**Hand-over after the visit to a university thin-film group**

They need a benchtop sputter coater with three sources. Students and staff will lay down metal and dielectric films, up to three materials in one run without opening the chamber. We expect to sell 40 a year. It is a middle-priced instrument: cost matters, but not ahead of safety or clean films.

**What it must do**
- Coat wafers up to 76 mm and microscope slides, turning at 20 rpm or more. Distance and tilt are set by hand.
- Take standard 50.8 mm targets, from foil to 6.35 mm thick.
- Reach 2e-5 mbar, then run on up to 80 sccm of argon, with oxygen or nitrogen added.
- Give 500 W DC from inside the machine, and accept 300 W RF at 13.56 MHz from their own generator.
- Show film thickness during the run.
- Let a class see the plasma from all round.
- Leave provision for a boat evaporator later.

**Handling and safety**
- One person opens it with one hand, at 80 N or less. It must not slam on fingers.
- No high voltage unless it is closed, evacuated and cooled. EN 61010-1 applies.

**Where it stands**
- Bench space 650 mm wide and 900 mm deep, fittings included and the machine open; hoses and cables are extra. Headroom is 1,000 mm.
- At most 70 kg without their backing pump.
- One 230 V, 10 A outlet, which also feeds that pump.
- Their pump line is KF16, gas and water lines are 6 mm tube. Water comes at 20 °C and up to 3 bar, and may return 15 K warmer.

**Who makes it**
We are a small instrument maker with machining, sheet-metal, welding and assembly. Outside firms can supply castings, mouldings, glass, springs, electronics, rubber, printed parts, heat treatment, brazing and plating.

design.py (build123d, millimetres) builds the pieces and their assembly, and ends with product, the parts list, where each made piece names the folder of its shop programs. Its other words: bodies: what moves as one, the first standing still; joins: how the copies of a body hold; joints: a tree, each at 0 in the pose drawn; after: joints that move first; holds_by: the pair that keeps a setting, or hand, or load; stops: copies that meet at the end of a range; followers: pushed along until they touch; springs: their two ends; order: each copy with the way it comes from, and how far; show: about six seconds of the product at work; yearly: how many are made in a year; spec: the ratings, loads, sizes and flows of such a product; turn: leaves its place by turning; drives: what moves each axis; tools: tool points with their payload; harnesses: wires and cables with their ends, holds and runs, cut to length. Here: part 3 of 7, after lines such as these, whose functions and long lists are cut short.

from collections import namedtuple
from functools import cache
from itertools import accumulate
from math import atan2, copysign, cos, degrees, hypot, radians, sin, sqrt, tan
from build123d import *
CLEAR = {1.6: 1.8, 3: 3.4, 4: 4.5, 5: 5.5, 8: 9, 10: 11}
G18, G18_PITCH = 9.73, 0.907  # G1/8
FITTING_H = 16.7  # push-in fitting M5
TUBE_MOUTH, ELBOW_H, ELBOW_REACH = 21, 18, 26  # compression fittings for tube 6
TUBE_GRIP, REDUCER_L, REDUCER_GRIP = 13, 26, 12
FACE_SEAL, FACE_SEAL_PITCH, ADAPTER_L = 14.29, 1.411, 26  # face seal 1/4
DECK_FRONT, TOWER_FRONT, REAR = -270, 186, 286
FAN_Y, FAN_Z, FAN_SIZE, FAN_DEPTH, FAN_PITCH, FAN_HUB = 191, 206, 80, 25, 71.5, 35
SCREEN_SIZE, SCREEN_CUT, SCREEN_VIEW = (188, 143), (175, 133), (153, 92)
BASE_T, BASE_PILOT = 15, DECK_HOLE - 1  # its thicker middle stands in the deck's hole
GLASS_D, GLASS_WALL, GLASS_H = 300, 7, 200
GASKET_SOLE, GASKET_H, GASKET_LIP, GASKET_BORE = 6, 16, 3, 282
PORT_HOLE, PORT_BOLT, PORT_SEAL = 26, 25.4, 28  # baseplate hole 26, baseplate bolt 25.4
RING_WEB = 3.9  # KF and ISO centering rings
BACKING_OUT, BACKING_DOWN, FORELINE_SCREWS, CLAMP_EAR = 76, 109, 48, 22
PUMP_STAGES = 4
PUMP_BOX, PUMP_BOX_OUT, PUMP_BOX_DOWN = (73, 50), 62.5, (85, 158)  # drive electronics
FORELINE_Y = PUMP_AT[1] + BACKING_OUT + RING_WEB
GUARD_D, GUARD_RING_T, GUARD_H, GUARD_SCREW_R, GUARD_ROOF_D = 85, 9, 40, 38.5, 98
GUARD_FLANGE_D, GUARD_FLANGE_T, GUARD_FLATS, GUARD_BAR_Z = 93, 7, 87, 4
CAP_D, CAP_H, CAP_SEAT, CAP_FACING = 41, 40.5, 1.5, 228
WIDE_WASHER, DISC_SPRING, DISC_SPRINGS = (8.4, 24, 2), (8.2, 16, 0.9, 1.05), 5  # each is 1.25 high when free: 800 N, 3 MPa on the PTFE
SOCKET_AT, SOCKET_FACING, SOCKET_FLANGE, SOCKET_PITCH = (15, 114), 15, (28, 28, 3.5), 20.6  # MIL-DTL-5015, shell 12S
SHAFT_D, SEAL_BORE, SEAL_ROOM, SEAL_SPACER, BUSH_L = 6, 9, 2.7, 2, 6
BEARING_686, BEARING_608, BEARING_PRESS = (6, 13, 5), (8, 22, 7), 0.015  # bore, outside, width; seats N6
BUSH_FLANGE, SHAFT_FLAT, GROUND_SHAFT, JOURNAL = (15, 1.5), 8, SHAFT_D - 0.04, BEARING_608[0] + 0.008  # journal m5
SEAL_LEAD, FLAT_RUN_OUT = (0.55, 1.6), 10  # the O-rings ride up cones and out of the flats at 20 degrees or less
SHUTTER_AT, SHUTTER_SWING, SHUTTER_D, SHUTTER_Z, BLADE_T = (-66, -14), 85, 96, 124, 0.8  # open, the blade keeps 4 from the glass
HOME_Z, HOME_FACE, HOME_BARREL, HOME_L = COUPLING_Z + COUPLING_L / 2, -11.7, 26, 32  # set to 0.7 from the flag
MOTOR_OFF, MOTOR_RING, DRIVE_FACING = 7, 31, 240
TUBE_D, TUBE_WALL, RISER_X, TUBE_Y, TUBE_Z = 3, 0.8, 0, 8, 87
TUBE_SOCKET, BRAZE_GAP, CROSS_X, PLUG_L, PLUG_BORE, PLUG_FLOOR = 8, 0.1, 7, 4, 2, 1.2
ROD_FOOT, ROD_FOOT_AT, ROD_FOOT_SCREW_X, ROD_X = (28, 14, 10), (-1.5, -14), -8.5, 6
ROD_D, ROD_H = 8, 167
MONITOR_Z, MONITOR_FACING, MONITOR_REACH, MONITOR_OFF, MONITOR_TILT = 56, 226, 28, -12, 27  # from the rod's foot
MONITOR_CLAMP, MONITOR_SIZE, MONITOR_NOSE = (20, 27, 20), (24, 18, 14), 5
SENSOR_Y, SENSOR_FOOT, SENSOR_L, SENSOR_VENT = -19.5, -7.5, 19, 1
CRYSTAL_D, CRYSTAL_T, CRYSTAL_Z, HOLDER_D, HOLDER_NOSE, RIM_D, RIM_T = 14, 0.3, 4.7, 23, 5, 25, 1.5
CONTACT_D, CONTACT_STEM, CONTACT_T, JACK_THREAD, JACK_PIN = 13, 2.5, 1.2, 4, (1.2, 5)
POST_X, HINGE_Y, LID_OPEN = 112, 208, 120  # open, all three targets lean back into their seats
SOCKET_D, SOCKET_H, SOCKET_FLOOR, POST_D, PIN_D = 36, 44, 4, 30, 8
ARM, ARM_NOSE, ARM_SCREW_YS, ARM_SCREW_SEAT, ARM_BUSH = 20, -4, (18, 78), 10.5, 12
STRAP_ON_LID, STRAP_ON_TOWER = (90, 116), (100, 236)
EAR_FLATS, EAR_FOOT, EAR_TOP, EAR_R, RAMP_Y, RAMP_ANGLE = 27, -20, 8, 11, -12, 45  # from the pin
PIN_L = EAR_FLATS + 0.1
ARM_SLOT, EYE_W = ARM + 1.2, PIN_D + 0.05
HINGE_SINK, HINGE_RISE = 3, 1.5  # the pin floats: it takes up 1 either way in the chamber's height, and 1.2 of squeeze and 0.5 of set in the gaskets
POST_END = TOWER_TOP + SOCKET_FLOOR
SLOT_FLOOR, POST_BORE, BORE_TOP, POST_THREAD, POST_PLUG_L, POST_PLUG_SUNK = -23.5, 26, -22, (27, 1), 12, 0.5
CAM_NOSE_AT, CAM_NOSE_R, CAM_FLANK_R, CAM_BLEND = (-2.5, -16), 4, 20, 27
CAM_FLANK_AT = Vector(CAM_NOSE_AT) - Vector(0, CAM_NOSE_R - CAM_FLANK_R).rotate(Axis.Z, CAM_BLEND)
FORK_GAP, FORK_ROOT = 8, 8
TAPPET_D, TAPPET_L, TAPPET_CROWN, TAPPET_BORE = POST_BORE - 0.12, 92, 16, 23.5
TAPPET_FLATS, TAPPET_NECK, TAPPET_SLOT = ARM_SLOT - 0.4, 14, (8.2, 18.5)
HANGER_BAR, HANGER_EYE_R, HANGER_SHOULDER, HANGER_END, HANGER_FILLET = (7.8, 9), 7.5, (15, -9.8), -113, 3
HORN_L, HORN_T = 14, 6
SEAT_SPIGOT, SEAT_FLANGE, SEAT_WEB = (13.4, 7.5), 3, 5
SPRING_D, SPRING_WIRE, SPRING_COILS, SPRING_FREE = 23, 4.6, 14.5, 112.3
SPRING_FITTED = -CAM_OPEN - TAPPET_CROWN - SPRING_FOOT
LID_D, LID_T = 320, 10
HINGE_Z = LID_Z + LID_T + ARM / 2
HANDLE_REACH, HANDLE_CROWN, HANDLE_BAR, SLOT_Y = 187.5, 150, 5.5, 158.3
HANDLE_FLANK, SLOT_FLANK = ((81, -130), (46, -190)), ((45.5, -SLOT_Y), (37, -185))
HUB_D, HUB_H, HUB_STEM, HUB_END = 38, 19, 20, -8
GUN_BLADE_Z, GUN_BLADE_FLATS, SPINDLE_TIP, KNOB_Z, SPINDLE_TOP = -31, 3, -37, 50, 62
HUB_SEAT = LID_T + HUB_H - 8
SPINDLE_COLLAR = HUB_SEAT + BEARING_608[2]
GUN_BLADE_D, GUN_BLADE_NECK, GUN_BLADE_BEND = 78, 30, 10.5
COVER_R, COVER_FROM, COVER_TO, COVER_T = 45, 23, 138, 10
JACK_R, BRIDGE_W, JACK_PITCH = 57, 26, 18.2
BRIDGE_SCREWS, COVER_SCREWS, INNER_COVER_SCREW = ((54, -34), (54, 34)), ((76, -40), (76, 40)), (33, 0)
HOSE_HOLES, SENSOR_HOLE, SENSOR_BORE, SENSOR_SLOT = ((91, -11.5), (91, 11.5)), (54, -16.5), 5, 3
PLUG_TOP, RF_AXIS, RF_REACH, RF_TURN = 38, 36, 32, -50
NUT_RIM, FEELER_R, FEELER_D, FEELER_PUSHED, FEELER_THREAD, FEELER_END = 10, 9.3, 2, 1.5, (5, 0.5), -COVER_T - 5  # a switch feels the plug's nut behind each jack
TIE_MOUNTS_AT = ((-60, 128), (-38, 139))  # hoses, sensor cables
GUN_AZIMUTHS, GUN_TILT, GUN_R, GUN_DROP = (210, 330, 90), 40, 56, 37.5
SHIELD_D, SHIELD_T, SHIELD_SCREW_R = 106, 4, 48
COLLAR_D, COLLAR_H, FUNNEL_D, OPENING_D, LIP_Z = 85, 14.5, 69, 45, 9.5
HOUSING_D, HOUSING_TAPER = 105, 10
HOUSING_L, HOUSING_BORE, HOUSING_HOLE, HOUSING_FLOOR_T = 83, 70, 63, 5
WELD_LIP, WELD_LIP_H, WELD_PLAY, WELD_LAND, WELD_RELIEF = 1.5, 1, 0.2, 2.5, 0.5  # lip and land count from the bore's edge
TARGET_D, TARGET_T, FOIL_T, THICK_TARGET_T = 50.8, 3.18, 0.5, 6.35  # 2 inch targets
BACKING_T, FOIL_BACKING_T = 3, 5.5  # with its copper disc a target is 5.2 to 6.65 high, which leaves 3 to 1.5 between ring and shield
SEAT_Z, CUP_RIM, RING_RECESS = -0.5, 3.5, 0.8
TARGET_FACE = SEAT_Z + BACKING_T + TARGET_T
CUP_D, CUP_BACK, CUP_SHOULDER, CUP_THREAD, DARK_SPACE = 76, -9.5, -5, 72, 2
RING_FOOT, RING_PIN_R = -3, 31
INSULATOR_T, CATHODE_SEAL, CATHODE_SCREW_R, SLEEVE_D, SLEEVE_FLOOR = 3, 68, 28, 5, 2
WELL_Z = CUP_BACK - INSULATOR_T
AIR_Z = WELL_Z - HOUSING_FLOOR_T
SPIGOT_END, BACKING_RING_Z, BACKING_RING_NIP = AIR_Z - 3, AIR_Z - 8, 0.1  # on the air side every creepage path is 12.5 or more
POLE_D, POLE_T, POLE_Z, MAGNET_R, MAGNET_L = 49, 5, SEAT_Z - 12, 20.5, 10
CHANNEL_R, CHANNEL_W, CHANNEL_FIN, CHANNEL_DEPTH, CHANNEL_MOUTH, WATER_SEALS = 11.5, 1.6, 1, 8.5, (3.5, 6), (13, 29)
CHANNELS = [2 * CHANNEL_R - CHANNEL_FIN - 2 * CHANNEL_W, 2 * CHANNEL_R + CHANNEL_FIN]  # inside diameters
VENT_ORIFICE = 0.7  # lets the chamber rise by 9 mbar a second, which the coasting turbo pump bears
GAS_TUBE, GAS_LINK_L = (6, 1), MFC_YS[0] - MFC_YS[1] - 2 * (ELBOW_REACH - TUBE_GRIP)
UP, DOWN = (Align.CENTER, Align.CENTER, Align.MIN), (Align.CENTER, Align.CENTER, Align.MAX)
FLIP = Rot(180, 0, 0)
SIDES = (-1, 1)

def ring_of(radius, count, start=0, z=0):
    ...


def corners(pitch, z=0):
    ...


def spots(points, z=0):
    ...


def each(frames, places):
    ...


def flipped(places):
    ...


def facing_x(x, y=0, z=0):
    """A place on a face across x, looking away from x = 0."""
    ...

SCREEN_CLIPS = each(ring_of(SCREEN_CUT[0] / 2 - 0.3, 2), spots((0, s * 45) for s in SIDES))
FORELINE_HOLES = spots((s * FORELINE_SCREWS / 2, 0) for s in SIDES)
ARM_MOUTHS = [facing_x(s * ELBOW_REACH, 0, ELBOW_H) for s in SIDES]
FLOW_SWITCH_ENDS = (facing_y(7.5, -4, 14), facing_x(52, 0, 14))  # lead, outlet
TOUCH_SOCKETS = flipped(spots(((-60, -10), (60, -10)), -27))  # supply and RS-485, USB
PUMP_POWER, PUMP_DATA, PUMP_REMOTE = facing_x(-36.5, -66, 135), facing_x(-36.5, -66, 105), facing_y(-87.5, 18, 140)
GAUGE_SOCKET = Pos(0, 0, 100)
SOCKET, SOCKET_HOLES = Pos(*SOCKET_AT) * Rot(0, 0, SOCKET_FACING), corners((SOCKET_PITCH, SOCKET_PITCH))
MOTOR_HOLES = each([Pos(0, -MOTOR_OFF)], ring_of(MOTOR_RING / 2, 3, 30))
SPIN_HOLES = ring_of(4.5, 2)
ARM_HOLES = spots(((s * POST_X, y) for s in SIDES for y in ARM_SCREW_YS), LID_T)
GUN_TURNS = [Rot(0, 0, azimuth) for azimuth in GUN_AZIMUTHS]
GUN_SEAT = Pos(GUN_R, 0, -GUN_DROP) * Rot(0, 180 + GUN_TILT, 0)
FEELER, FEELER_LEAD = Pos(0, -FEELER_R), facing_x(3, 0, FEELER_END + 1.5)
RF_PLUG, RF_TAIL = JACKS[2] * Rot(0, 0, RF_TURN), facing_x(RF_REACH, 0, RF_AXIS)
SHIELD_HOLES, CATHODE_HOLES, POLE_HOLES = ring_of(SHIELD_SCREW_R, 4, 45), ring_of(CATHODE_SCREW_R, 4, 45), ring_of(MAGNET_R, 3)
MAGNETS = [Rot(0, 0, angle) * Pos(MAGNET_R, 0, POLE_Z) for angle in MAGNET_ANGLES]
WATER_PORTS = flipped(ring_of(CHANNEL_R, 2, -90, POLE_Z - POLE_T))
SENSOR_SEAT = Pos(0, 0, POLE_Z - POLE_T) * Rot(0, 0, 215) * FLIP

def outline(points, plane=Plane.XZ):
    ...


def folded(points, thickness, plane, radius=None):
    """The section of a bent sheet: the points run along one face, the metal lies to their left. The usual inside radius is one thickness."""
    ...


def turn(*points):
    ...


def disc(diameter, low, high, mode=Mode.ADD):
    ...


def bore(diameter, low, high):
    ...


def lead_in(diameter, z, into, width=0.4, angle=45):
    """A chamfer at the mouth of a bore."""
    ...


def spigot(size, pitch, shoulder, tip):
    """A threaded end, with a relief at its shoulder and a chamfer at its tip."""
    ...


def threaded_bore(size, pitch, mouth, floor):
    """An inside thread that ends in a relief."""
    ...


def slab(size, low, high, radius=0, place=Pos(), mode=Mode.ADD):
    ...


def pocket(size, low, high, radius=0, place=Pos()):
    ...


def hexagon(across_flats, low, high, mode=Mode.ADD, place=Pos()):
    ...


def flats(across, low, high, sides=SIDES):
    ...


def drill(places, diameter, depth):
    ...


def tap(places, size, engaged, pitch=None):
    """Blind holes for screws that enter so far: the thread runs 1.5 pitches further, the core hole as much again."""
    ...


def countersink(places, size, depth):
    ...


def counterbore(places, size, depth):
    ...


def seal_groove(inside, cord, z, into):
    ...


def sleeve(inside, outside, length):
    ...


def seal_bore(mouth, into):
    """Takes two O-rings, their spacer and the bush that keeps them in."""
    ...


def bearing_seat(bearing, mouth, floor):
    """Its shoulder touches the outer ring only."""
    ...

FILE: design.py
def make_monitor_rod():
    with BuildPart() as rod:
        disc(ROD_D, -ROD_FOOT[2], ROD_H)
        chamfer(rod.edges().filter_by(GeomType.CIRCLE), 0.5)
    return rod.part


def make_monitor_clamp():
    width, _, height = MONITOR_CLAMP
    with BuildPart() as clamp:
        slab(MONITOR_CLAMP, -height / 2, height / 2, 1, Pos(0, (MONITOR_OFF + 1) / 2))
        bore(ROD_D + 0.1, -height / 2, height / 2)
        drill([facing_x(width / 2, MONITOR_OFF)], SHAFT_D + 0.1, width)
        drill([facing_x(width / 2), Pos(0, MONITOR_OFF, height / 2)], 4, height / 2)
    return clamp.part


def make_monitor_arm():
    with BuildPart() as arm:
        disc(SHAFT_D, -MONITOR_CLAMP[0] / 2, MONITOR_REACH + MONITOR_SIZE[0] / 2 + 4)
        chamfer(arm.edges().filter_by(GeomType.CIRCLE), 0.4)
    return arm.part


def make_monitor_block():
    width, length, height = MONITOR_SIZE
    with BuildPart() as block:
        slab(MONITOR_SIZE, -height / 2, height / 2, 0.5, Pos(0, MONITOR_NOSE - length / 2))
        drill([Pos(0, SENSOR_Y, height / 2)], HOLDER_D + BRAZE_GAP, height)
        drill([facing_x(width / 2)], SHAFT_D + 0.1, width)
        drill([Pos(0, 0, height / 2)], 4, height / 2)
    return block.part


# Hinge

@cache
def make_hinge_socket():
    with BuildPart() as socket:
        disc(SOCKET_D, 0, SOCKET_H)
        bore(POST_D, SOCKET_FLOOR, SOCKET_H)
        chamfer(socket.edges().group_by(Axis.Z)[-1], 0.6)
        bore(CLEAR[10], 0, SOCKET_FLOOR)
    return socket.part


def post_bar():
    foot = POST_END - HINGE_Z
    with BuildPart() as bar:
        disc(POST_D - 0.05, foot, EAR_TOP)
        chamfer(bar.edges().sort_by(Axis.Z)[0], 0.5)
        bore(POST_BORE, foot, BORE_TOP)
        threaded_bore(*POST_THREAD, foot, foot + POST_PLUG_SUNK + POST_PLUG_L)
    return bar.part


@cache
def make_hinge_post():
    """Its origin is on the pin's axis with the lid shut. The tappet slides in its bore and comes up between the ears."""
    with BuildPart() as post:
        add(post_bar())
        pocket((ARM_SLOT, POST_D + 2), SLOT_FLOOR, ARM)
        pocket((ARM_SLOT, 2 * POST_D), 0, ARM, place=Pos(0, RAMP_Y, SLOT_FLOOR) * Rot(RAMP_ANGLE, 0, 0))
        for side in SIDES:
            pocket((10, POST_D), EAR_FOOT, EAR_TOP, place=Pos(side * (EAR_FLATS / 2 + 5), 0))
        with BuildSketch(Plane.YZ):
            with Locations((0, EAR_TOP - EAR_R)):
                Rectangle(2 * POST_D, POST_D, align=(Align.CENTER, Align.MIN))
                Circle(EAR_R, mode=Mode.SUBTRACT)
        extrude(amount=POST_D, both=True, mode=Mode.SUBTRACT)
        with BuildSketch(Plane.YZ):
            SlotCenterPoint((0, (HINGE_RISE - HINGE_SINK) / 2), (0, HINGE_RISE), EYE_W)
        extrude(amount=POST_D, both=True, mode=Mode.SUBTRACT)
    return post.part

@cache
def make_hinge_pin():
    """A little longer than the post is thick, so that its two screws tighten on it and leave the arm free."""
    half = PIN_L / 2
    with BuildPart() as pin:
        disc(PIN_D - 0.03, -half, half)
        chamfer(pin.edges().filter_by(GeomType.CIRCLE), 0.4)
        tap([Pos(0, 0, half), Pos(0, 0, -half) * FLIP], 4, 7.2)
    return pin.part


@cache
def make_lid_arm():
    """Its origin is on the pin's axis. Its forked end is the cam: the flank balances the lid, and the nose lets it settle on the gasket by its own weight."""
    half, nose = ARM / 2, ARM_NOSE - HINGE_Y
    crest = (CAM_FLANK_AT.X + sqrt(CAM_FLANK_R**2 - (half - CAM_FLANK_AT.Y) ** 2), half)
    front, blend = (Vector(CAM_NOSE_AT) + Vector(0, -CAM_NOSE_R).rotate(Axis.Z, angle) for angle in (-60, CAM_BLEND))
    root = Vector(front.X + (front.Y + half) * tan(radians(30)), -half)
    screws = spots(((0, y - HINGE_Y) for y in ARM_SCREW_YS), half)
    with BuildPart() as arm:
        with BuildSketch(Plane.YZ) as side:
            with BuildLine():
                Polyline(front, root, (nose, -half), (nose, 0), (nose + 12, half), crest)
                RadiusArc(crest, blend, CAM_FLANK_R)
                RadiusArc(blend, front, CAM_NOSE_R)
            make_face()
            fillet(side.vertices().sort_by_distance(root)[0], 3.5)
            Circle(ARM_BUSH / 2, mode=Mode.SUBTRACT)
        extrude(amount=half, both=True)
        pocket((FORK_GAP, 2 * ARM), -2 * ARM, half, place=Pos(0, ARM - FORK_ROOT))
        drill(screws, CLEAR[5], ARM)
        drill(screws, 11.5, ARM - ARM_SCREW_SEAT)
    return arm.part


@cache
def make_spring_hanger():
    """It hangs on the pin and carries the spring's foot, so the spring's force leaves the pin free to float. The open lid's arm leans on its horn."""
    (thickness, width), (back, shoulder) = HANGER_BAR, HANGER_SHOULDER
    top = ARM / 2
    throat = sqrt((HANGER_EYE_R + HANGER_FILLET) ** 2 - (top - HANGER_FILLET) ** 2)
    horn = [Vector(-y, z).rotate(Axis.Z, -LID_OPEN) for y, z in ((HORN_L, top + HORN_T), (HORN_L, top), (throat, top), (throat, top - HANGER_FILLET))]
    with BuildPart() as hanger:
        with BuildSketch(Plane.YZ) as side:
            Polygon((-width / 2, 0), (-width / 2, HANGER_END), (width / 2, HANGER_END), (width / 2, shoulder), (back, shoulder), *horn, (0, 0), align=None)
            Circle(HANGER_EYE_R)
            with Locations(horn[-1]):
                Circle(HANGER_FILLET, mode=Mode.SUBTRACT)
            for corner in ((width / 2, shoulder), (-width / 2, -HANGER_EYE_R)):
                fillet(side.vertices().sort_by_distance(Vector(corner))[0], HANGER_FILLET)
            Circle(PIN_D / 2, mode=Mode.SUBTRACT)
        extrude(amount=thickness / 2, both=True)
        tap([Pos(0, 0, HANGER_END) * FLIP], 5, 11)
    return hanger.part


@cache
def make_tappet():
    """A greased bucket over the spring; z = 0 on the hardened face that bears on the cam. Its flats run between the post's ears."""
    with BuildPart() as tappet:
        disc(TAPPET_D, -TAPPET_L, 0)
        chamfer(tappet.edges().filter_by(GeomType.CIRCLE), 0.3)
        bore(TAPPET_BORE, -TAPPET_L, -TAPPET_CROWN)
        for place in ring_of(TAPPET_FLATS / 2 + 5, 2):
            pocket((10, TAPPET_D), -TAPPET_NECK, 0, place=place)
        pocket(TAPPET_SLOT, -TAPPET_CROWN, 0, 3)
    return tappet.part


def make_lid_spring():
    return sleeve(SPRING_D - 2 * SPRING_WIRE, SPRING_D, SPRING_FITTED)


@cache
def make_spring_seat():
    """Screwed tight on the hanger's end, which its rim guides in the post; z = 0 under the spring."""
    diameter, height = SEAT_SPIGOT
    with BuildPart() as seat:
        disc(TAPPET_D, -SEAT_FLANGE, 0)
        disc(diameter, 0, height)
        chamfer([seat.edges().sort_by(Axis.Z)[k] for k in (0, -1)], 0.4)
        bore(CLEAR[5], -SEAT_FLANGE, height)
        bore(9, -SEAT_FLANGE, height - SEAT_WEB)
    return seat.part


@cache
def make_post_plug():
    """Shuts the post's foot and takes the screw from below; a pin spanner runs it in to the thread's end."""
    with BuildPart() as plug:
        disc(POST_THREAD[0], 0, POST_PLUG_L)
        chamfer(plug.edges().filter_by(GeomType.CIRCLE), 0.7)
        bore(10, 0, POST_PLUG_L)
        drill(ring_of(9, 2, 0, POST_PLUG_L), 3, POST_PLUG_L)
    return plug.part


# Lid and guns

def gun_opening(grown):
    """The edge of a housing's bore on the lid's vacuum side, grown all round."""
    tilt = radians(GUN_TILT)
    with BuildSketch() as opening:
        with Locations((GUN_R + GUN_DROP * tan(tilt), 0)):
            Ellipse(HOUSING_BORE / 2 / cos(tilt) + grown, HOUSING_BORE / 2 + grown)
    return opening.sketch


def make_lid():
    top = [turn * Pos(0, 0, LID_T) for turn in GUN_TURNS]
    both = lambda flank: [*((-x, y) for x, y in flank), *reversed(flank)]
    crown = Pos(0, HANDLE_CROWN - HANDLE_REACH)
    with BuildPart() as lid:
        with BuildSketch() as plan:
            Polygon(*both(HANDLE_FLANK), align=None)
            with Locations(crown):
                Circle(HANDLE_CROWN, mode=Mode.INTERSECT)
            Circle(LID_D / 2)
            fillet([v for v in plan.vertices() if v.Y < -LID_D / 2], 42)
            fillet([v for v in plan.vertices() if v.Y < -100 and abs(hypot(v.X, v.Y) - LID_D / 2) < 0.1], 36)
        extrude(amount=LID_T)
        with BuildSketch() as slot:
            Polygon(*both(SLOT_FLANK), align=None)
            with Locations(crown):
                Circle(HANDLE_CROWN - HANDLE_BAR, mode=Mode.INTERSECT)
            fillet(slot.vertices(), 6)
        extrude(amount=LID_T, mode=Mode.SUBTRACT)
        chamfer(lid.edges().filter_by(Plane.XY), 0.8)
        bore(HUB_STEM + 0.2, 0, LID_T)
        with BuildSketch(*GUN_TURNS):
            add(gun_opening(WELD_LIP + WELD_PLAY))
        extrude(amount=LID_T, mode=Mode.SUBTRACT)
        tap(ARM_HOLES, 5, 5.5)
        tap([*each(top, spots(BRIDGE_SCREWS)), Pos(*STRAP_ON_LID, LID_T)], 4, 5.5)
        tap([*each(top, spots([*COVER_SCREWS, INNER_COVER_SCREW])), *spots(TIE_MOUNTS_AT, LID_T)], 3, 4)
    return lid.part


def gun_cone():
    """The cathode sits in the well in front; behind the floor is room air."""
    well, tail = CUP_D / 2 + DARK_SPACE, HOUSING_D / 2 - (HOUSING_L - SHIELD_T) * tan(radians(HOUSING_TAPER))
    with BuildPart() as cone:
        turn((well, -SHIELD_T), (HOUSING_D / 2, -SHIELD_T), (tail, -HOUSING_L), (HOUSING_BORE / 2, -HOUSING_L), (HOUSING_BORE / 2, AIR_Z),
             (HOUSING_HOLE / 2, AIR_Z), (HOUSING_HOLE / 2, WELL_Z), (well, WELL_Z))
    return cone.part


@cache
def make_gun_housing():
    """Its lip stands in the lid's opening, and the weld melts through lip and land. The rest of the slanted face stands off the lid, open to pump and rinse."""
    lid = Plane(GUN_SEAT.inverse())
    with BuildPart() as housing:
        add(gun_cone())
        seal_groove(CATHODE_SEAL, 2, WELL_Z, -1)
        tap(each([Pos(0, 0, -SHIELD_T)], SHIELD_HOLES), 4, 6)
        split(bisect_by=lid.offset(WELD_LIP_H), keep=Keep.BOTTOM)
        for grown, z in ((WELD_LIP, 0), (WELD_LAND, -WELD_RELIEF)):
            with BuildSketch(lid.offset(z)):
                Circle(LID_D / 2)
                add(gun_opening(grown), mode=Mode.SUBTRACT)
            extrude(amount=LID_T, mode=Mode.SUBTRACT)
    return housing.part


@cache
def make_ground_shield():
    inside, collar, flange = CUP_D / 2 + DARK_SPACE, COLLAR_D / 2, SHIELD_D / 2
    with BuildPart() as shield:
        turn((inside, -SHIELD_T), (flange, -SHIELD_T), (flange, -0.3), (flange - 0.3, 0), (collar, 0), (collar, COLLAR_H - 1), (collar - 1, COLLAR_H),
             (FUNNEL_D / 2, COLLAR_H), (OPENING_D / 2, LIP_Z + 1), (OPENING_D / 2, LIP_Z), (inside, LIP_Z))
        countersink(SHIELD_HOLES, 4, SHIELD_T)
    return shield.part


@cache
def make_clamp_ring():
    """It tightens on the target, whose front edge its recess centres, and never on the cup's rim."""
    top, opening = LIP_Z - DARK_SPACE, OPENING_D + 2
    with BuildPart() as ring:
        disc(CUP_D, RING_FOOT, top)
        chamfer(ring.edges().filter_by(GeomType.CIRCLE), 0.5)
        bore(opening, RING_FOOT, top)
        lead_in(opening, top, -1, 1)
        threaded_bore(CUP_THREAD, 1, RING_FOOT, TARGET_FACE - RING_RECESS)
        bore(TARGET_D + 0.6, RING_FOOT, TARGET_FACE)
        drill(ring_of(RING_PIN_R, 2, 90, top), 3, top)  # take a pin spanner and vent the thread
    return ring.part


@cache
def target_disc(thickness):
    with BuildPart() as target:
        disc(TARGET_D, 0, thickness)
    return target.part


def make_target():
    return target_disc(TARGET_T)


def make_thick_target():
    return target_disc(THICK_TARGET_T)


def make_backing_disc():
    return target_disc(BACKING_T)


def make_foil_backing_disc():
    return target_disc(FOIL_BACKING_T)


@cache
def make_cathode_cup():
    """The target lies in its face; the magnets and, between them, two narrow water channels are sunk into the boss on its back."""
    with BuildPart() as cup:
        disc(CUP_D, CUP_BACK, CUP_SHOULDER)
        disc(POLE_D, POLE_Z, CUP_BACK)
        spigot(CUP_THREAD, 1, CUP_SHOULDER, CUP_RIM)
        bore(TARGET_D + 0.4, SEAT_Z, CUP_RIM)  # gun seat 50.8
        with BuildSketch(Plane.XY.offset(POLE_Z)):
            for inside in reversed(CHANNELS):
                Circle(inside / 2 + CHANNEL_W)
                Circle(inside / 2, mode=Mode.SUBTRACT)
        extrude(amount=CHANNEL_DEPTH, mode=Mode.SUBTRACT)
        drill(each(WATER_PORTS, [Pos(0, 0, -POLE_T)]), *CHANNEL_MOUTH)
        seal_groove(CATHODE_SEAL, 2, CUP_BACK, 1)
        for inside in WATER_SEALS:
            seal_groove(inside, 1.5, POLE_Z, 1)
        bore(10.2, POLE_Z, POLE_Z + MAGNET_L + 0.1)
        drill(flipped(MAGNETS), 6.2, MAGNET_L + 0.1)
        tap(flipped([*each([Pos(0, 0, CUP_BACK)], CATHODE_HOLES), *each([Pos(0, 0, POLE_Z)], POLE_HOLES)]), 3, 7)
    return cup.part


@cache
def make_pole_plate():
    """Closes the magnetic circuit and the water channels."""
    with BuildPart() as plate:
        disc(POLE_D, POLE_Z - POLE_T, POLE_Z)
        drill(each([Pos(0, 0, POLE_Z)], POLE_HOLES), CLEAR[3], POLE_T)
        drill(WATER_PORTS, 5, POLE_T)
        drill([SENSOR_SEAT], 3, POLE_T)
    return plate.part


@cache
def make_cathode_insulator():
    """The live screws run inside its spigot, through the housing's floor."""
    with BuildPart() as insulator:
        disc(CUP_D + DARK_SPACE, WELL_Z, CUP_BACK)
        disc(HOUSING_HOLE - 0.2, SPIGOT_END, WELL_Z)
        bore(POLE_D + 0.2, SPIGOT_END, CUP_BACK)
        drill(each([Pos(0, 0, CUP_BACK)], CATHODE_HOLES), SLEEVE_D, CUP_BACK - SPIGOT_END)
    return insulator.part


@cache
def make_backing_ring():
    """Its skirt bears on the air side of the housing's floor, so that the screws draw the cup onto its seals."""
    with BuildPart() as ring:
        disc(HOUSING_BORE - 0.6, BACKING_RING_Z, AIR_Z)
        bore(POLE_D, BACKING_RING_Z, AIR_Z)
        bore(HOUSING_HOLE, SPIGOT_END - BACKING_RING_NIP, AIR_Z)
        drill(flipped(each([Pos(0, 0, BACKING_RING_Z)], CATHODE_HOLES)), SLEEVE_D, SPIGOT_END - BACKING_RING_Z)
    return ring.part


@cache
def make_screw_sleeve():
    """Its cup shrouds the live head."""
    tip, rim = BACKING_RING_Z - CUP_BACK + 0.5, SLEEVE_FLOOR + 5
    with BuildPart() as bush:
        disc(SLEEVE_D - 0.15, tip, 0)
        disc(9, 0, rim)
        bore(3.1, tip, rim)
        bore(6, SLEEVE_FLOOR, rim)
    return bush.part


def cover_part(start, end):
    """A length of the oval that closes a gun's opening in the lid."""
    with BuildSketch() as plan:
        with Locations(((COVER_FROM + COVER_TO) / 2, 0)):
            SlotOverall(COVER_TO - COVER_FROM, 2 * COVER_R)
        with Locations(((start + end) / 2, 0)):
            Rectangle(end - start, 3 * COVER_R, mode=Mode.INTERSECT)
    return plan.sketch


@cache
def make_socket_bridge():
    jack = Pos(JACK_R, 0, COVER_T)
    with BuildPart() as bridge:
        extrude(cover_part(JACK_R - BRIDGE_W / 2, JACK_R + BRIDGE_W / 2), COVER_T)
        drill([jack], 10, COVER_T)
        drill(each([jack], ring_of(FEELER_R, 2, 90)), FEELER_THREAD[0], COVER_T)  # the jack's flange covers the spare one
        drill(each([jack], corners((JACK_PITCH, JACK_PITCH))), 3, COVER_T)
        counterbore(spots(BRIDGE_SCREWS, COVER_T), 4, COVER_T)
        drill(spots([SENSOR_HOLE], COVER_T), SENSOR_BORE, COVER_T)
        with BuildSketch():
            SlotCenterPoint((JACK_R - BRIDGE_W, SENSOR_HOLE[1]), SENSOR_HOLE, SENSOR_SLOT)
        extrude(amount=COVER_T, mode=Mode.SUBTRACT)
    return bridge.part


@cache
def make_outer_cover():
    with BuildPart() as cover:
        extrude(cover_part(JACK_R + BRIDGE_W / 2 + 0.3, COVER_TO + 1), COVER_T)
        drill(spots(HOSE_HOLES, COVER_T), 5.5, COVER_T)
        counterbore(spots(COVER_SCREWS, COVER_T), 3, COVER_T)
    return cover.part


@cache
def make_inner_cover():
    with BuildPart() as cover:
        extrude(cover_part(COVER_FROM - 1, JACK_R - BRIDGE_W / 2 - 0.3), COVER_T)
        counterbore(spots([INNER_COVER_SCREW], COVER_T), 3, COVER_T)
    return cover.part


def make_spindle_hub():
    top = LID_T + HUB_H
    with BuildPart() as hub:
        disc(HUB_STEM, HUB_END, LID_T)
        chamfer(hub.edges().sort_by(Axis.Z)[0], 1.1)
        flats(HUB_STEM - 2, HUB_END, LID_T / 2, [1])  # vents the lid's hole past the nut
        disc(HUB_D, LID_T, top)
        chamfer(hub.edges().sort_by(Axis.Z)[-1], 0.6)
        seal_groove(PORT_SEAL, 2, LID_T, 1)
        bore(SHAFT_D + 0.5, HUB_END, top)
        seal_bore(HUB_END, 1)
        bearing_seat(BEARING_608, top, HUB_SEAT)
    return hub.part


def make_spindle():
    """Its collar bears on the ball bearing against the air's push. Two flats on the threaded tip drive the blade."""
    journal, r, (lead, lead_l) = BEARING_608[0], SHAFT_D / 2, SEAL_LEAD
    with BuildPart() as spindle:
        turn((0, GUN_BLADE_Z), (r - lead, GUN_BLADE_Z), (r, GUN_BLADE_Z + lead_l), (r, HUB_SEAT), (0, HUB_SEAT))
        disc(4, SPINDLE_TIP, GUN_BLADE_Z)
        disc(journal, HUB_SEAT, SPINDLE_TOP)
        chamfer([spindle.edges().sort_by(Axis.Z)[k] for k in (0, -1)], 0.45)
        disc(JOURNAL, HUB_SEAT, SPINDLE_COLLAR)
        disc(journal + 2, SPINDLE_COLLAR, SPINDLE_COLLAR + 1)
        flats(GUN_BLADE_FLATS, SPINDLE_TIP, GUN_BLADE_Z)
    return spindle.part


def make_gun_blade():
    """A disc on a tab, bent to lie parallel to the targets."""
    tilt, radius, neck = radians(GUN_TILT), GUN_BLADE_D / 2, GUN_BLADE_NECK / 2
    slope = Pos(GUN_BLADE_BEND, 0, 0) * Rot(0, GUN_TILT, 0)
    with BuildPart() as blade:
        extrude(folded([(GUN_BLADE_BEND + cos(tilt), -sin(tilt)), (GUN_BLADE_BEND, 0), (GUN_BLADE_BEND - 1, 0)], BLADE_T, Plane.XZ), neck, both=True)
        with BuildSketch():
            Polygon((-3.4, -4.6), (GUN_BLADE_BEND - 1, -neck), (GUN_BLADE_BEND - 1, neck), (-3.4, 4.6), align=None)
            Circle(6)
            Rectangle(4.1, GUN_BLADE_FLATS + 0.1, mode=Mode.SUBTRACT)
        extrude(amount=-BLADE_T)
        with BuildSketch(Plane(slope * Pos(1, 0, 0))):
            with Locations((sqrt(radius**2 - neck**2), 0)):
                Circle(radius)
            Rectangle(3 * radius, 3 * radius, align=(Align.MIN, Align.CENTER), mode=Mode.INTERSECT)
        extrude(amount=-BLADE_T)
    return blade.part


# Standard parts

CAP_HEAD = {1.6: (3, 1.5), 3: (5.5, 2.5), 4: (7, 3), 5: (8.5, 4), 8: (13, 6), 10: (16, 8)}  # head, key
PAN_HEAD = {3: (5.6, 2.4), 4: (8, 3.1)}  # head, height
HEX_HEAD = {3: (5.5, 2), 4: (7, 2.8), 5: (8, 3.5), 8: (13, 5.3)}  # across flats, height
NUT = {3: (5.5, 2.4), 4: (7, 3.2), 5: (7, 2.5), 8: (13, 6.8), 14: (17, 4), 16: (19, 3), 20: (24, 5), 25: (32, 5)}  # across flats, height


def shank(size, length, vented=False):
    """A vented screw is drilled through, so that a blind hole in vacuum traps no air."""
    tip = min(0.12 * size, 0.6)
    turn((0, 0), (0, -length), (size / 2 - tip, -length), (size / 2, tip - length), (size / 2, 0))
    if vented:
        bore(size / 4, -length, size)


@cache
def make_cap_screw(size, length, vented=False):
    head, key = CAP_HEAD[size]
    with BuildPart() as screw:
        disc(head, 0, size)
        chamfer(screw.edges().sort_by(Axis.Z)[-1], size / 10)
        shank(size, length, vented)
        hexagon(key, 0.45 * size, size, Mode.SUBTRACT)
    return screw.part


@cache
def make_low_head_screw(size, length):
    with BuildPart() as screw:
        disc(CAP_HEAD[size][0], 0, 0.7 * size)
        chamfer(screw.edges().sort_by(Axis.Z)[-1], size / 10)
        shank(size, length)
        hexagon(size / 2 + 0.5, 0.15 * size, size, Mode.SUBTRACT)
    return screw.part


@cache
def make_countersunk_screw(size, length, vented=False):
    with BuildPart() as screw:
        Cone(size / 2, 1.12 * size, 0.62 * size, align=DOWN)
        shank(size, length, vented)
        hexagon(size / 2 + 0.5, -0.44 * size, 0, Mode.SUBTRACT)
    return screw.part


@cache
def make_pan_screw(size, length):
    head, height = PAN_HEAD[size]
    with BuildPart() as screw:
        disc(head, 0, height)
        fillet(screw.edges().sort_by(Axis.Z)[-1], 0.55 * height)
        shank(size, length)
        for slot in ((size, size / 4), (size / 4, size)):
            pocket(slot, 0.4 * height, height)
    return screw.part


@cache
def make_hex_bolt(size, length):
    across, height = HEX_HEAD[size]
    with BuildPart() as bolt:
        hexagon(across, 0, height)
        shank(size, length)
    return bolt.part


@cache
def make_set_screw(size, length):
    with BuildPart() as screw:
        shank(size, length)
        hexagon(size / 2, -size / 2, 0, Mode.SUBTRACT)
    return screw.part


@cache
def make_nut(size):
    across, height = NUT[size]
    with BuildPart() as nut:
        disc(1.16 * across, 0, height)
        chamfer(nut.edges().filter_by(GeomType.CIRCLE), min(0.07 * across, 1))
        hexagon(across, 0, height, Mode.INTERSECT)
        bore(size, 0, height)
    return nut.part


@cache
def make_lock_nut(size):
    (across, height), top = NUT[size], size + 1
    with BuildPart() as nut:
        add(make_nut(size))
        turn((size / 2, height), (0.47 * across, height), (0.4 * across, top), (size / 2, top))
    return nut.part


@cache
def make_clinch_nut():
    with BuildPart() as nut:
        turn((2, -0.9), (2.7, -0.9), (2.7, 0), (3.95, 0), (3.95, 2), (2, 2))
    return nut.part


@cache
def make_pin(diameter, length):
    with BuildPart() as pin:
        disc(diameter, 0, length)
        chamfer(pin.edges().filter_by(GeomType.CIRCLE), min(0.2, length / 5))
    return pin.part


@cache
def make_disc_spring():
    """Drawn pressed, about its middle plane."""
    inside, outside, thickness, height = DISC_SPRING
    with BuildPart() as spring:
        turn((outside / 2, -height / 2), (outside / 2, thickness - height / 2), (inside / 2, height / 2), (inside / 2, height / 2 - thickness))
    return spring.part


@cache
def make_o_ring(inside, cord):
    with BuildPart() as ring:
        Torus((inside + cord) / 2, cord / 2)
    return ring.part


# Sockets on bought units

SOCKETS = {  # outside, opening, how far the mouth stands out, depth
    "D-sub 9": ((31, 12.5), (17.5, 8.5), 6, 6), "D-sub 15": ((39, 12.5), (26, 8.5), 6, 6), "USB-A": ((15, 8), (12.5, 5.2), 1, 12),
    "pluggable 5.08 3": ((18, 12), (15.6, 9), 8, 8), "pluggable 5.08 4": ((23, 12), (20.7, 9), 8, 8), "M12 5": (12, 8.4, 10, 9), "M12 power 2": (12, 8.4, 10, 9),
}


def unit_socket(kind, place):
    outside, opening, mouth, depth = SOCKETS[kind]
    if kind.startswith("M12"):
        with Locations(place):
            disc(outside, 0, mouth)
            bore(opening, mouth - depth, mouth)
            disc(opening - 2, 0, mouth)
    else:
        slab(outside, 0, mouth, 1, place)
        pocket(opening, mouth - depth, mouth, 0.5, place)


# Bought units: vacuum

@cache
def make_chamber_gasket():
    r, inside = GLASS_D / 2, GASKET_BORE / 2
    with BuildPart() as gasket:
        turn((inside, 0), (r + GASKET_LIP, 0), (r + GASKET_LIP, GASKET_H - 1), (r + GASKET_LIP - 1, GASKET_H), (r - 1, GASKET_H), (r - 1, GASKET_SOLE),
             (inside, GASKET_SOLE))
    return gasket.part


def mesh_sleeve(inside, height, round_count, rows):
    """Wire cloth; its weave is drawn coarser"""
    wire, pitch = 0.5, (height - 3) / rows
    with BuildPart() as mesh:
        with BuildSketch(Plane.XZ):
            with Locations(((inside + wire) / 2, height / 2)):
                with GridLocations(0, pitch, 1, rows - 1):
                    Rectangle(wire, 0.4 * pitch)
                with GridLocations(0, height - 2.5, 1, 2):
                    Rectangle(wire, 2.5)
        revolve(axis=Axis.Z)
        with BuildSketch(Plane.XY.offset(1)):
            with PolarLocations((inside + wire) / 2, round_count, 180 / round_count):
                Rectangle(0.6 * wire, 0.4 * pitch)
        extrude(amount=height - 2)
    return mesh.part


def make_guard_mesh():
    return mesh_sleeve(GUARD_D + 0.1, GUARD_H + GUARD_RING_T - GUARD_FLANGE_T, 84, 13)


def make_gauge_mesh():
    return mesh_sleeve(CAP_D - 6.92, CAP_H - 3, 36, 12)


def kf_flange(outside, recess, tube, length):
    """A KF flange with its face on z = 0, on its tube."""
    back = 3 + tan(radians(15)) * (outside - tube) / 2
    return [(tube / 2 - 2, 2.5), (recess / 2, 2.5), (recess / 2, 0), (outside / 2, 0), (outside / 2, 3), (tube / 2, back), (tube / 2, length), (tube / 2 - 2, length)]


def make_centering_ring(lip, inside, seal):
    with BuildPart() as ring:
        Cylinder(lip / 2, 8)
        Cylinder(seal / 2, RING_WEB)
        Cylinder(inside / 2, 8, mode=Mode.SUBTRACT)
    return ring.part


def make_pump_case():
    with BuildPart() as case:  # ISO-K63 flange with its claw groove
        turn((34, 4.5), (35, 4.5), (35, 0), (47.5, 0), (47.5, 12), (45, 12), (45, 10), (40, 10), (40, 12), (38, 12), (38, 80), (34, 80))
    return case.part


def blade_row(stage, radius, rise, hand):
    """The blades lie flatter from stage to stage; rotor and stator lean opposite ways."""
    with Locations(*each(ring_of(radius, 14, 6 * stage, 14 + 11 * stage + rise), [Rot(hand * (35 - 5 * stage), 0, 0)])):
        Box(20, 5.5, 0.8)


def make_pump_stator():
    with BuildPart() as stator:
        turn((32.6, 10), (34, 10), (34, 80), (28.4, 80), (28.4, 57), (32.6, 57))
        for stage in range(PUMP_STAGES):
            blade_row(stage, 23.6, 5.5, -1)
        with Locations(*each(ring_of(29, 8, 0, 68.5), [Rot(30, 0, 0)])):  # channels of the drag stage
            Box(5, 7, 32, mode=Mode.SUBTRACT)
    return stator.part


def make_pump_foot():
    port = Plane((BACKING_OUT, 0, BACKING_DOWN), (0, 0, 1), (0, -1, 0))
    with BuildPart() as foot:
        disc(97, 80, 160)
        slab(PUMP_BOX, *PUMP_BOX_DOWN, place=Pos(0, -PUMP_BOX_OUT))
        for kind, place in (("M12 power 2", PUMP_POWER), ("M12 5", PUMP_DATA), ("D-sub 9", PUMP_REMOTE)):
            unit_socket(kind, place)
        revolve(outline(kf_flange(30, 17.2, 20, 40), port), Axis((0, 0, BACKING_DOWN), (1, 0, 0)))
        drill([facing_x(BACKING_OUT, 0, BACKING_DOWN)], 16, 58)
        drill([Pos(24, 0, BACKING_DOWN)], 14, BACKING_DOWN - 80)
    return foot.part


def make_pump_rotor():
    with BuildPart() as rotor:
        turn((0, 10), (13, 10), (13, 57), (28, 57), (28, 77), (26, 77), (26, 60), (13, 60), (13, 79.8), (0, 79.8))  # hub, and the drum of the drag stage
        for stage in range(PUMP_STAGES):
            blade_row(stage, 22, 0, 1)
    return rotor.part


@cache
def make_claw():
    """Single claw for ISO-K63; its origin is on the bolt's axis, on the wall."""
    with BuildPart() as claw:
        extrude(outline([(-14, 13.9), (-11.7, 13.9), (-11.7, 16.2), (-6.7, 16.2), (-6.7, 0), (8, 0), (8, 24), (-14, 24)]), 11, both=True)
        bore(8.6, 0, 24)
    return claw.part


def make_foreline_hose():
    """KF16 at both ends, with a wall plate behind the outer one. Its origin is on the wall, z outward."""
    inner, folds = FORELINE_Y - REAR, 22
    pitch = (-inner - 60) / folds
    waves = [(r, inner + 30 + (k + f) * pitch) for k in range(folds) for r, f in ((10, 0), (12.5, 0.3), (12.5, 0.5), (10, 0.8))]
    near, far = kf_flange(30, 17.2, 20, 0)[:6], kf_flange(30, 17.2, 20, 0)[5::-1]
    with BuildPart() as hose:
        turn(*[(r, inner + z) for r, z in near], *waves, *[(r, 28 - z) for r, z in far])
        slab((FORELINE_SCREWS + 14, 40), 0, 3, 6)
        bore(16, -1, 4)
        drill(flipped(FORELINE_HOLES), CLEAR[4], 3)
    return hose.part


@cache
def make_foreline_clamp():
    """Half of a bolted KF16 clamp: one ear is tapped, the other takes the screw's head."""
    wide = lambda r: RING_WEB / 2 + 3 + (15 - r) * tan(radians(15))
    with BuildPart() as clamp:
        Cylinder(20, 16)
        Box(20, 2 * CLAMP_EAR + 10, 16)
        revolve(outline([(0, -9), (11, -9), (11, -wide(11)), (16, -wide(16)), (16, wide(16)), (11, wide(11)), (11, 9), (0, 9)]), Axis.Z, mode=Mode.SUBTRACT)
        split(bisect_by=Plane.YZ.offset(0.8))
        drill([facing_x(10, CLAMP_EAR)], CLEAR[4], 10)
        drill([facing_x(10, -CLAMP_EAR)], 4, 10)
    return clamp.part


def make_gauge_port():
    with BuildPart() as port:
        turn(*kf_flange(40, 26.2, 28, 30))
        disc(28, 28, 30)
    return port.part


def make_gauge_head():
    with BuildPart() as head:
        disc(63, 30, 100)
        unit_socket("D-sub 9", GAUGE_SOCKET)
    return head.part


def make_vacuum_switch():
    with BuildPart() as switch:
        disc(G18, -6, 0)
        hexagon(24, 0, 12)
        disc(23, 12, 34)
        bore(3, -6, 4)
        for place in ring_of(5, 2):
            slab((0.8, 6.3), 34, 42, place=place)
    return switch.part


@cache
def make_diffuser():
    with BuildPart() as diffuser:
        hexagon(14, 0, 5)
        turn((0, 5), (6.5, 5), (6, 7), (0, 7.5))
        disc(G18, -5, 0)
        bore(5, -5, 5)
    return diffuser.part


def pipe_stud(place=Pos()):
    """G1/8 thread under its hexagon."""
    with Locations(place):
        disc(G18, -6, 0)
    hexagon(14, 0, 6, place=place)


def face_seal_nut():
    """Face seal 1/4 female, with its gasket on z = 0."""
    hexagon(19.05, -11, 9)
    bore(FACE_SEAL, -11, 0)


def tube_nut(mouth, reach):
    with Locations(mouth):
        disc(G18, -reach, 0)
    hexagon(12, -12, 0, place=mouth)
    drill([mouth], 4, reach)
    drill([mouth], GAS_TUBE[0], TUBE_GRIP)


def tube_arms(mouths):
    disc(8.9, 0, ELBOW_H)
    slab((12, 12), ELBOW_H - 6, ELBOW_H + 6)
    for mouth in mouths:
        tube_nut(mouth, ELBOW_REACH)
    bore(4.6, -6, ELBOW_H + 3)


@cache
def make_tube_fitting():
    with BuildPart() as fitting:
        pipe_stud()
        tube_nut(Pos(0, 0, TUBE_MOUTH), TUBE_MOUTH)
        bore(4, -6, 0)
    return fitting.part


def make_vent_fitting():
    with BuildPart() as fitting:
        add(make_tube_fitting())
        add(sleeve(VENT_ORIFICE, GAS_TUBE[0], 1))
    return fitting.part


@cache
def make_manifold_plug():
    with BuildPart() as plug:
        hexagon(8, 0, 3)
        shank(5, 4)
    return plug.part


@cache
def make_gas_elbow():
    with BuildPart() as elbow:
        pipe_stud()
        tube_arms(ARM_MOUTHS[1:])
    return elbow.part


def make_gas_tee():
    with BuildPart() as tee:
        pipe_stud()
        tube_arms(ARM_MOUTHS)
    return tee.part

@cache
def make_inlet_elbow():
    with BuildPart() as elbow:
        face_seal_nut()
        tube_arms(ARM_MOUTHS[1:])
    return elbow.part


@cache
def make_gas_adapter():
    with BuildPart() as adapter:
        face_seal_nut()
        disc(8.9, 0, ADAPTER_L)
        pipe_stud(Pos(0, 0, ADAPTER_L) * FLIP)
        bore(4.6, 0, ADAPTER_L + 6)
    return adapter.part


@cache
def make_tube_reducer():
    with BuildPart() as reducer:
        disc(8.4, 0, REDUCER_L)
        chamfer(reducer.edges().filter_by(GeomType.CIRCLE), 0.8)
        for side in SIDES:
            pocket((2, 10), 0, REDUCER_GRIP, place=Pos(side * 4.5, 0))  # flats of the ferrule's nut
        bore(2, 0, REDUCER_L)
        bore(TUBE_D, 0, REDUCER_GRIP)
        bore(4.2, REDUCER_L - REDUCER_GRIP, REDUCER_L)
    return reducer.part


def make_flow_switch():
    outlet = FLOW_SWITCH_ENDS[1]
    with BuildPart() as switch:
        pipe_stud()
        slab((18, 15), -64, -10, 2, outlet)
        with Locations(outlet):
            disc(13, -10, 0)
        drill([outlet], 6.1, outlet.position.X + 3)
        bore(4, -6, outlet.position.Z)
    return switch.part


def make_signal_socket():
    r, pitch, turns, top = 9.5, 1.27, 9, 20
    crests = [(r - dip, top - 1 - (turns - k - f) * pitch) for k in range(turns) for dip, f in ((0, 0.5), (0.6, 1))]  # coupling thread 3/4-20
    with BuildPart() as socket:
        slab(SOCKET_FLANGE, 0, SOCKET_FLANGE[2], 3.5)
        drill(flipped(SOCKET_HOLES), CLEAR[3], SOCKET_FLANGE[2])
        turn((0, 0), (r, 0), *crests, (r - 0.6, top), (0, top))
        disc(14, -BASE_T - 8, 0)
        bore(16, 8, top)
        with Locations(*ring_of(4, 4, 45)):
            disc(1.5, 8, top - 2)
    return socket.part


def make_motor_lead_in():
    with BuildPart() as body:
        hexagon(14, 0, 4)
        disc(11, 4, 9)
        disc(8, -BASE_T - 10, 0)
    return body.part


def make_motor_lead_in_plug():
    with BuildPart() as plug:
        disc(14, 9, 31)
        chamfer(plug.edges().sort_by(Axis.Z)[-1], 0.8)
        bore(6, 11, 25)  # room for the solder cups
        bore(2, 25, 31)  # grips the leads
    return plug.part


@cache
def make_crystal_jack():
    pin, length = JACK_PIN
    with BuildPart() as jack:
        disc(pin, -JACK_THREAD - length, 0)
        disc(6, -JACK_THREAD, 11)
        hexagon(8, 0, 2)
        hexagon(7.5, 5, 10)
        disc(4, 11, 15)
    return jack.part


def air_jack(wall):
    """SMA jack whose PTFE stem reaches through a wall of that thickness and plugs on the pin of the hermetic jack."""
    pin, length = JACK_PIN
    end = JACK_THREAD + 0.5 - wall
    with BuildPart() as jack:
        disc(4.1, end, 0)
        disc(6, -JACK_THREAD, 9.5)
        hexagon(8, 0, 2)
        bore(pin, end, end + length)
        bore(4.6, 7.5, 9.5)
    return jack.part


# Bought units: drives

def make_shutter_motor():
    with BuildPart() as motor:
        with Locations((0, -MOTOR_OFF)):
            disc(37, -26.5, 0)
            disc(34.5, -57.3, -26.5)
            disc(14, -69, -57.3)
            disc(32.5, -61.4, -59.8)  # encoder board
        slab((15, 6), -66.8, -59.8, place=Pos(0, -MOTOR_OFF - 11))
        disc(12, 0, 6)
        bore(SHAFT_D + 0.06, -6, 6)
        drill(MOTOR_HOLES, 3, 3.5)
    return motor.part


def make_shutter_motor_shaft():
    with BuildPart() as shaft:
        disc(SHAFT_D, -5.9, 21)
        chamfer(shaft.edges().sort_by(Axis.Z)[-1], 0.4)
        flats(SHAFT_D - 1, 9, 21, [1])
    return shaft.part


def make_home_sensor():
    with BuildPart() as sensor:
        disc(5, 0, HOME_BARREL)
        chamfer(sensor.edges().filter_by(GeomType.CIRCLE), 0.3)
    return sensor.part


def make_home_sensor_cap():
    with BuildPart() as cap:
        disc(4, HOME_BARREL, HOME_L)
        chamfer(cap.edges().sort_by(Axis.Z)[-1], 0.3)
    return cap.part


def make_spin_motor():
    with BuildPart() as motor:
        disc(12, -24, -9)
        flats(10, -24, -9)
        slab((12, 10), -9, 0)
        disc(4, 0, 0.8)
        disc(5, -25, -24)
        bore(3.06, -4.6, 0.8)
        drill(SPIN_HOLES, 1.6, 2)
    return motor.part


def make_spin_motor_shaft():
    with BuildPart() as shaft:
        disc(3, -4.5, 10)
        flats(2, 1, 10, [1])
    return shaft.part


def make_fan_frame(size, pitch, hub):
    with BuildPart() as frame:
        for low in (0, FAN_DEPTH - 4):
            slab((size, size), low, low + 4, 3.5)
        disc(size - 0.4, 0, FAN_DEPTH)
        bore(size - 3.6, 0, FAN_DEPTH)
        disc(hub, 0, 3)
        for strut in ((size - 2, 4), (4, size - 2)):
            slab(strut, 0, 3)
        with Locations(*corners((pitch, pitch))):
            disc(7.6, 0, FAN_DEPTH)
            bore(4.3, 0, FAN_DEPTH)
    return frame.part


def make_fan_rotor(size, hub):
    with BuildPart() as rotor:
        with Locations(*each(ring_of(26, 7, 0, 14), [Rot(45, 0, 0)])):
            Box(24, 22, 1.2)
        disc(size - 6, 3.4, FAN_DEPTH, Mode.INTERSECT)
        disc(hub, 3.2, FAN_DEPTH - 1)
    return rotor.part


# Bought units: lid

def make_knob():
    with BuildPart() as knob:
        with BuildSketch(Plane.XY.offset(13)) as grip:
            Circle(21.5)
            with PolarLocations(23, 12, 15):
                Circle(3.6, mode=Mode.SUBTRACT)
            fillet(grip.vertices().filter_by(lambda v: abs(v.Y) > 0.1 and hypot(v.X, v.Y) > 21.4), 1.5)
        extrude(amount=11)
        revolve(outline([(0, 13), (19, 13), (22, 15.5), (22, 22), (19.5, 24), (0, 24)]), Axis.Z, mode=Mode.INTERSECT)
        turn((0, 0), (10, 0), (11, 10), (14, 13), (0, 13))
        bore(8, 0, 14)
    return knob.part


@cache
def make_power_jack():
    """N jack on a square flange, which is drilled for the plug switch's stem; the pin reaches down through the bridge."""
    with BuildPart() as jack:
        slab((25.4, 25.4), 0, 2, 3)
        turn((0, -COVER_T - 3), (1.5, -COVER_T - 3), (1.5, -COVER_T + 1), (4.5, -COVER_T + 1), (4.5, 0), (7, 0), (7, 9), (7.94, 9.5), (7.94, 16), (7, 16.5), (7, 18),
             (4.1, 18), (4.1, 9), (1.5, 9), (1.5, 14), (0, 14))
        drill(corners((JACK_PITCH, JACK_PITCH), 2), 3.2, 2)
        drill([FEELER * Pos(0, 0, 2)], FEELER_D + 0.5, 2)
    return jack.part


@cache
def make_plug_switch():
    """Screwed into the bridge from below; z = 0 under the jack's flange. Its earthed case screens the contact from the live parts."""
    with BuildPart() as case:
        disc(FEELER_THREAD[0], -COVER_T, -0.5)
        hexagon(6, FEELER_END, -COVER_T, place=Rot(0, 0, 30))
        bore(FEELER_D + 0.05, -COVER_T, 0)
        bore(FEELER_D + 1.05, -COVER_T, -5)
    return case.part


@cache
def make_plug_switch_stem():
    """Drawn pushed down by a plug's nut that is screwed home. The contact opens 1.2 higher, while the nut still has one turn to go."""
    collar = -5 - FEELER_PUSHED
    with BuildPart() as stem:
        disc(FEELER_D, collar, NUT_RIM)
        chamfer(stem.edges().sort_by(Axis.Z)[-1], 0.2)
        disc(FEELER_D + 1, collar - 2, collar)
    return stem.part


def coupling_nut():
    """The knurled nut of an N plug, with the body's neck in it. z = 0 lies under the jack's flange."""
    turn((7.94, NUT_RIM), (9.3, NUT_RIM), (9.3, 15), (10, 16), (10, 25), (8.5, 26), (0, 26), (0, 18), (7.94, 18))
    with BuildSketch(Plane.XY.offset(15)) as knurl:
        with PolarLocations(10.2, 30, 6):
            Rectangle(1, 1, rotation=45)
    extrude(knurl.sketch, 11, mode=Mode.SUBTRACT)


def make_power_plug():
    with BuildPart() as plug:
        coupling_nut()
        disc(17, 26, PLUG_TOP)
        chamfer(plug.edges().sort_by(Axis.Z)[-1], 1)
        flats(16, PLUG_TOP - 8, PLUG_TOP)
        drill([facing_x(8.5, 0, PLUG_TOP - 4)], 2.5, 1.5)  # socket of the screw that locks the cable clamp
    return plug.part


def make_plug_boot():
    with BuildPart() as boot:
        turn((2.55, PLUG_TOP), (4.5, PLUG_TOP), (4, PLUG_TOP + 12), (2.55, PLUG_TOP + 13))
    return boot.part


def make_rf_plug():
    with BuildPart() as plug:
        coupling_nut()
        slab((17, 17), 26, RF_AXIS + 9, 2)
        with Locations(RF_TAIL):
            disc(15.5, 5 - RF_REACH, 0)
        hexagon(16, -6, -1, place=RF_TAIL)
    return plug.part


@cache
def make_sensor_bush():
    """Goes round the cable; its slit isn't drawn."""
    with BuildPart() as bush:
        disc(SENSOR_BORE + 0.4, 0, COVER_T)
        chamfer(bush.edges().sort_by(Axis.Z)[0], 0.5)
        disc(SENSOR_BORE + 2, COVER_T, COVER_T + 1)
        bore(2.8, 0, COVER_T + 1)
    return bush.part


@cache
def make_tie_mount():
    with BuildPart() as mount:
        slab((9, 17), 0, 2, 2, Pos(0, 4))
        slab((9, 8), 0, 4, 1, Pos(0, 8.5))
        pocket((9, 4), 0, 2.2, place=Pos(0, 8.5))
        bore(CLEAR[3], 0, 2)
    return mount.part


@cache
def make_tie_base():
    with BuildPart() as base:
        slab((13, 13), 0, 4, 1)
        pocket((13, 4), 0.8, 2.6)
    return base.part


@cache
def make_gun_sensor():
    with BuildPart() as sensor:
        hexagon(8, 0, 7)
        disc(3, -4, 0)
        with Locations(facing_x(1, 0, 4)):
            disc(4.5, 0, 6)
    return sensor.part


@cache
def make_water_fitting():
    with BuildPart() as fitting:
        hexagon(10, 0, 4)
        turn((0, -4), (2.5, -4), (2.5, 0), (4.9, 0), (4.9, 14.5), (3, 14.5), (3, 15.6), (4, 15.6), (4, FITTING_H), (0, FITTING_H))
        bore(2.5, -4, 2)
        bore(4.2, 1.7, FITTING_H)
    return fitting.part


# Bought units: cabinet walls

def make_touch_panel():
    with BuildPart() as panel:
        slab(SCREEN_SIZE, 0, 6, 5)
        chamfer(panel.edges().group_by(Axis.Z)[-1], 1.5)
        slab((SCREEN_CUT[0] - 0.6, SCREEN_CUT[1] - 0.6), -27, 0, 2)
        pocket((178, 122), 5, 6, 3, Pos(0, 3))
        for kind, place in zip(("pluggable 5.08 4", "USB-A"), TOUCH_SOCKETS):
            unit_socket(kind, place)
        for place in SCREEN_CLIPS:  # keyholes for the clips
            pocket((6.4, 5.2), -19, -8, place=place)
            pocket((1.8, 10.2), -19, -8, place=place * Pos(-2.3, 0))
            pocket((6.4, 10.2), -13.5, -8, place=place)
    return panel.part


def make_touch_glass():
    with BuildPart() as glass:
        slab((177.6, 121.6), 5, 5.9, 3, Pos(0, 3))
        pocket(SCREEN_VIEW, 5, 6, place=Pos(0, 6))
    return glass.part
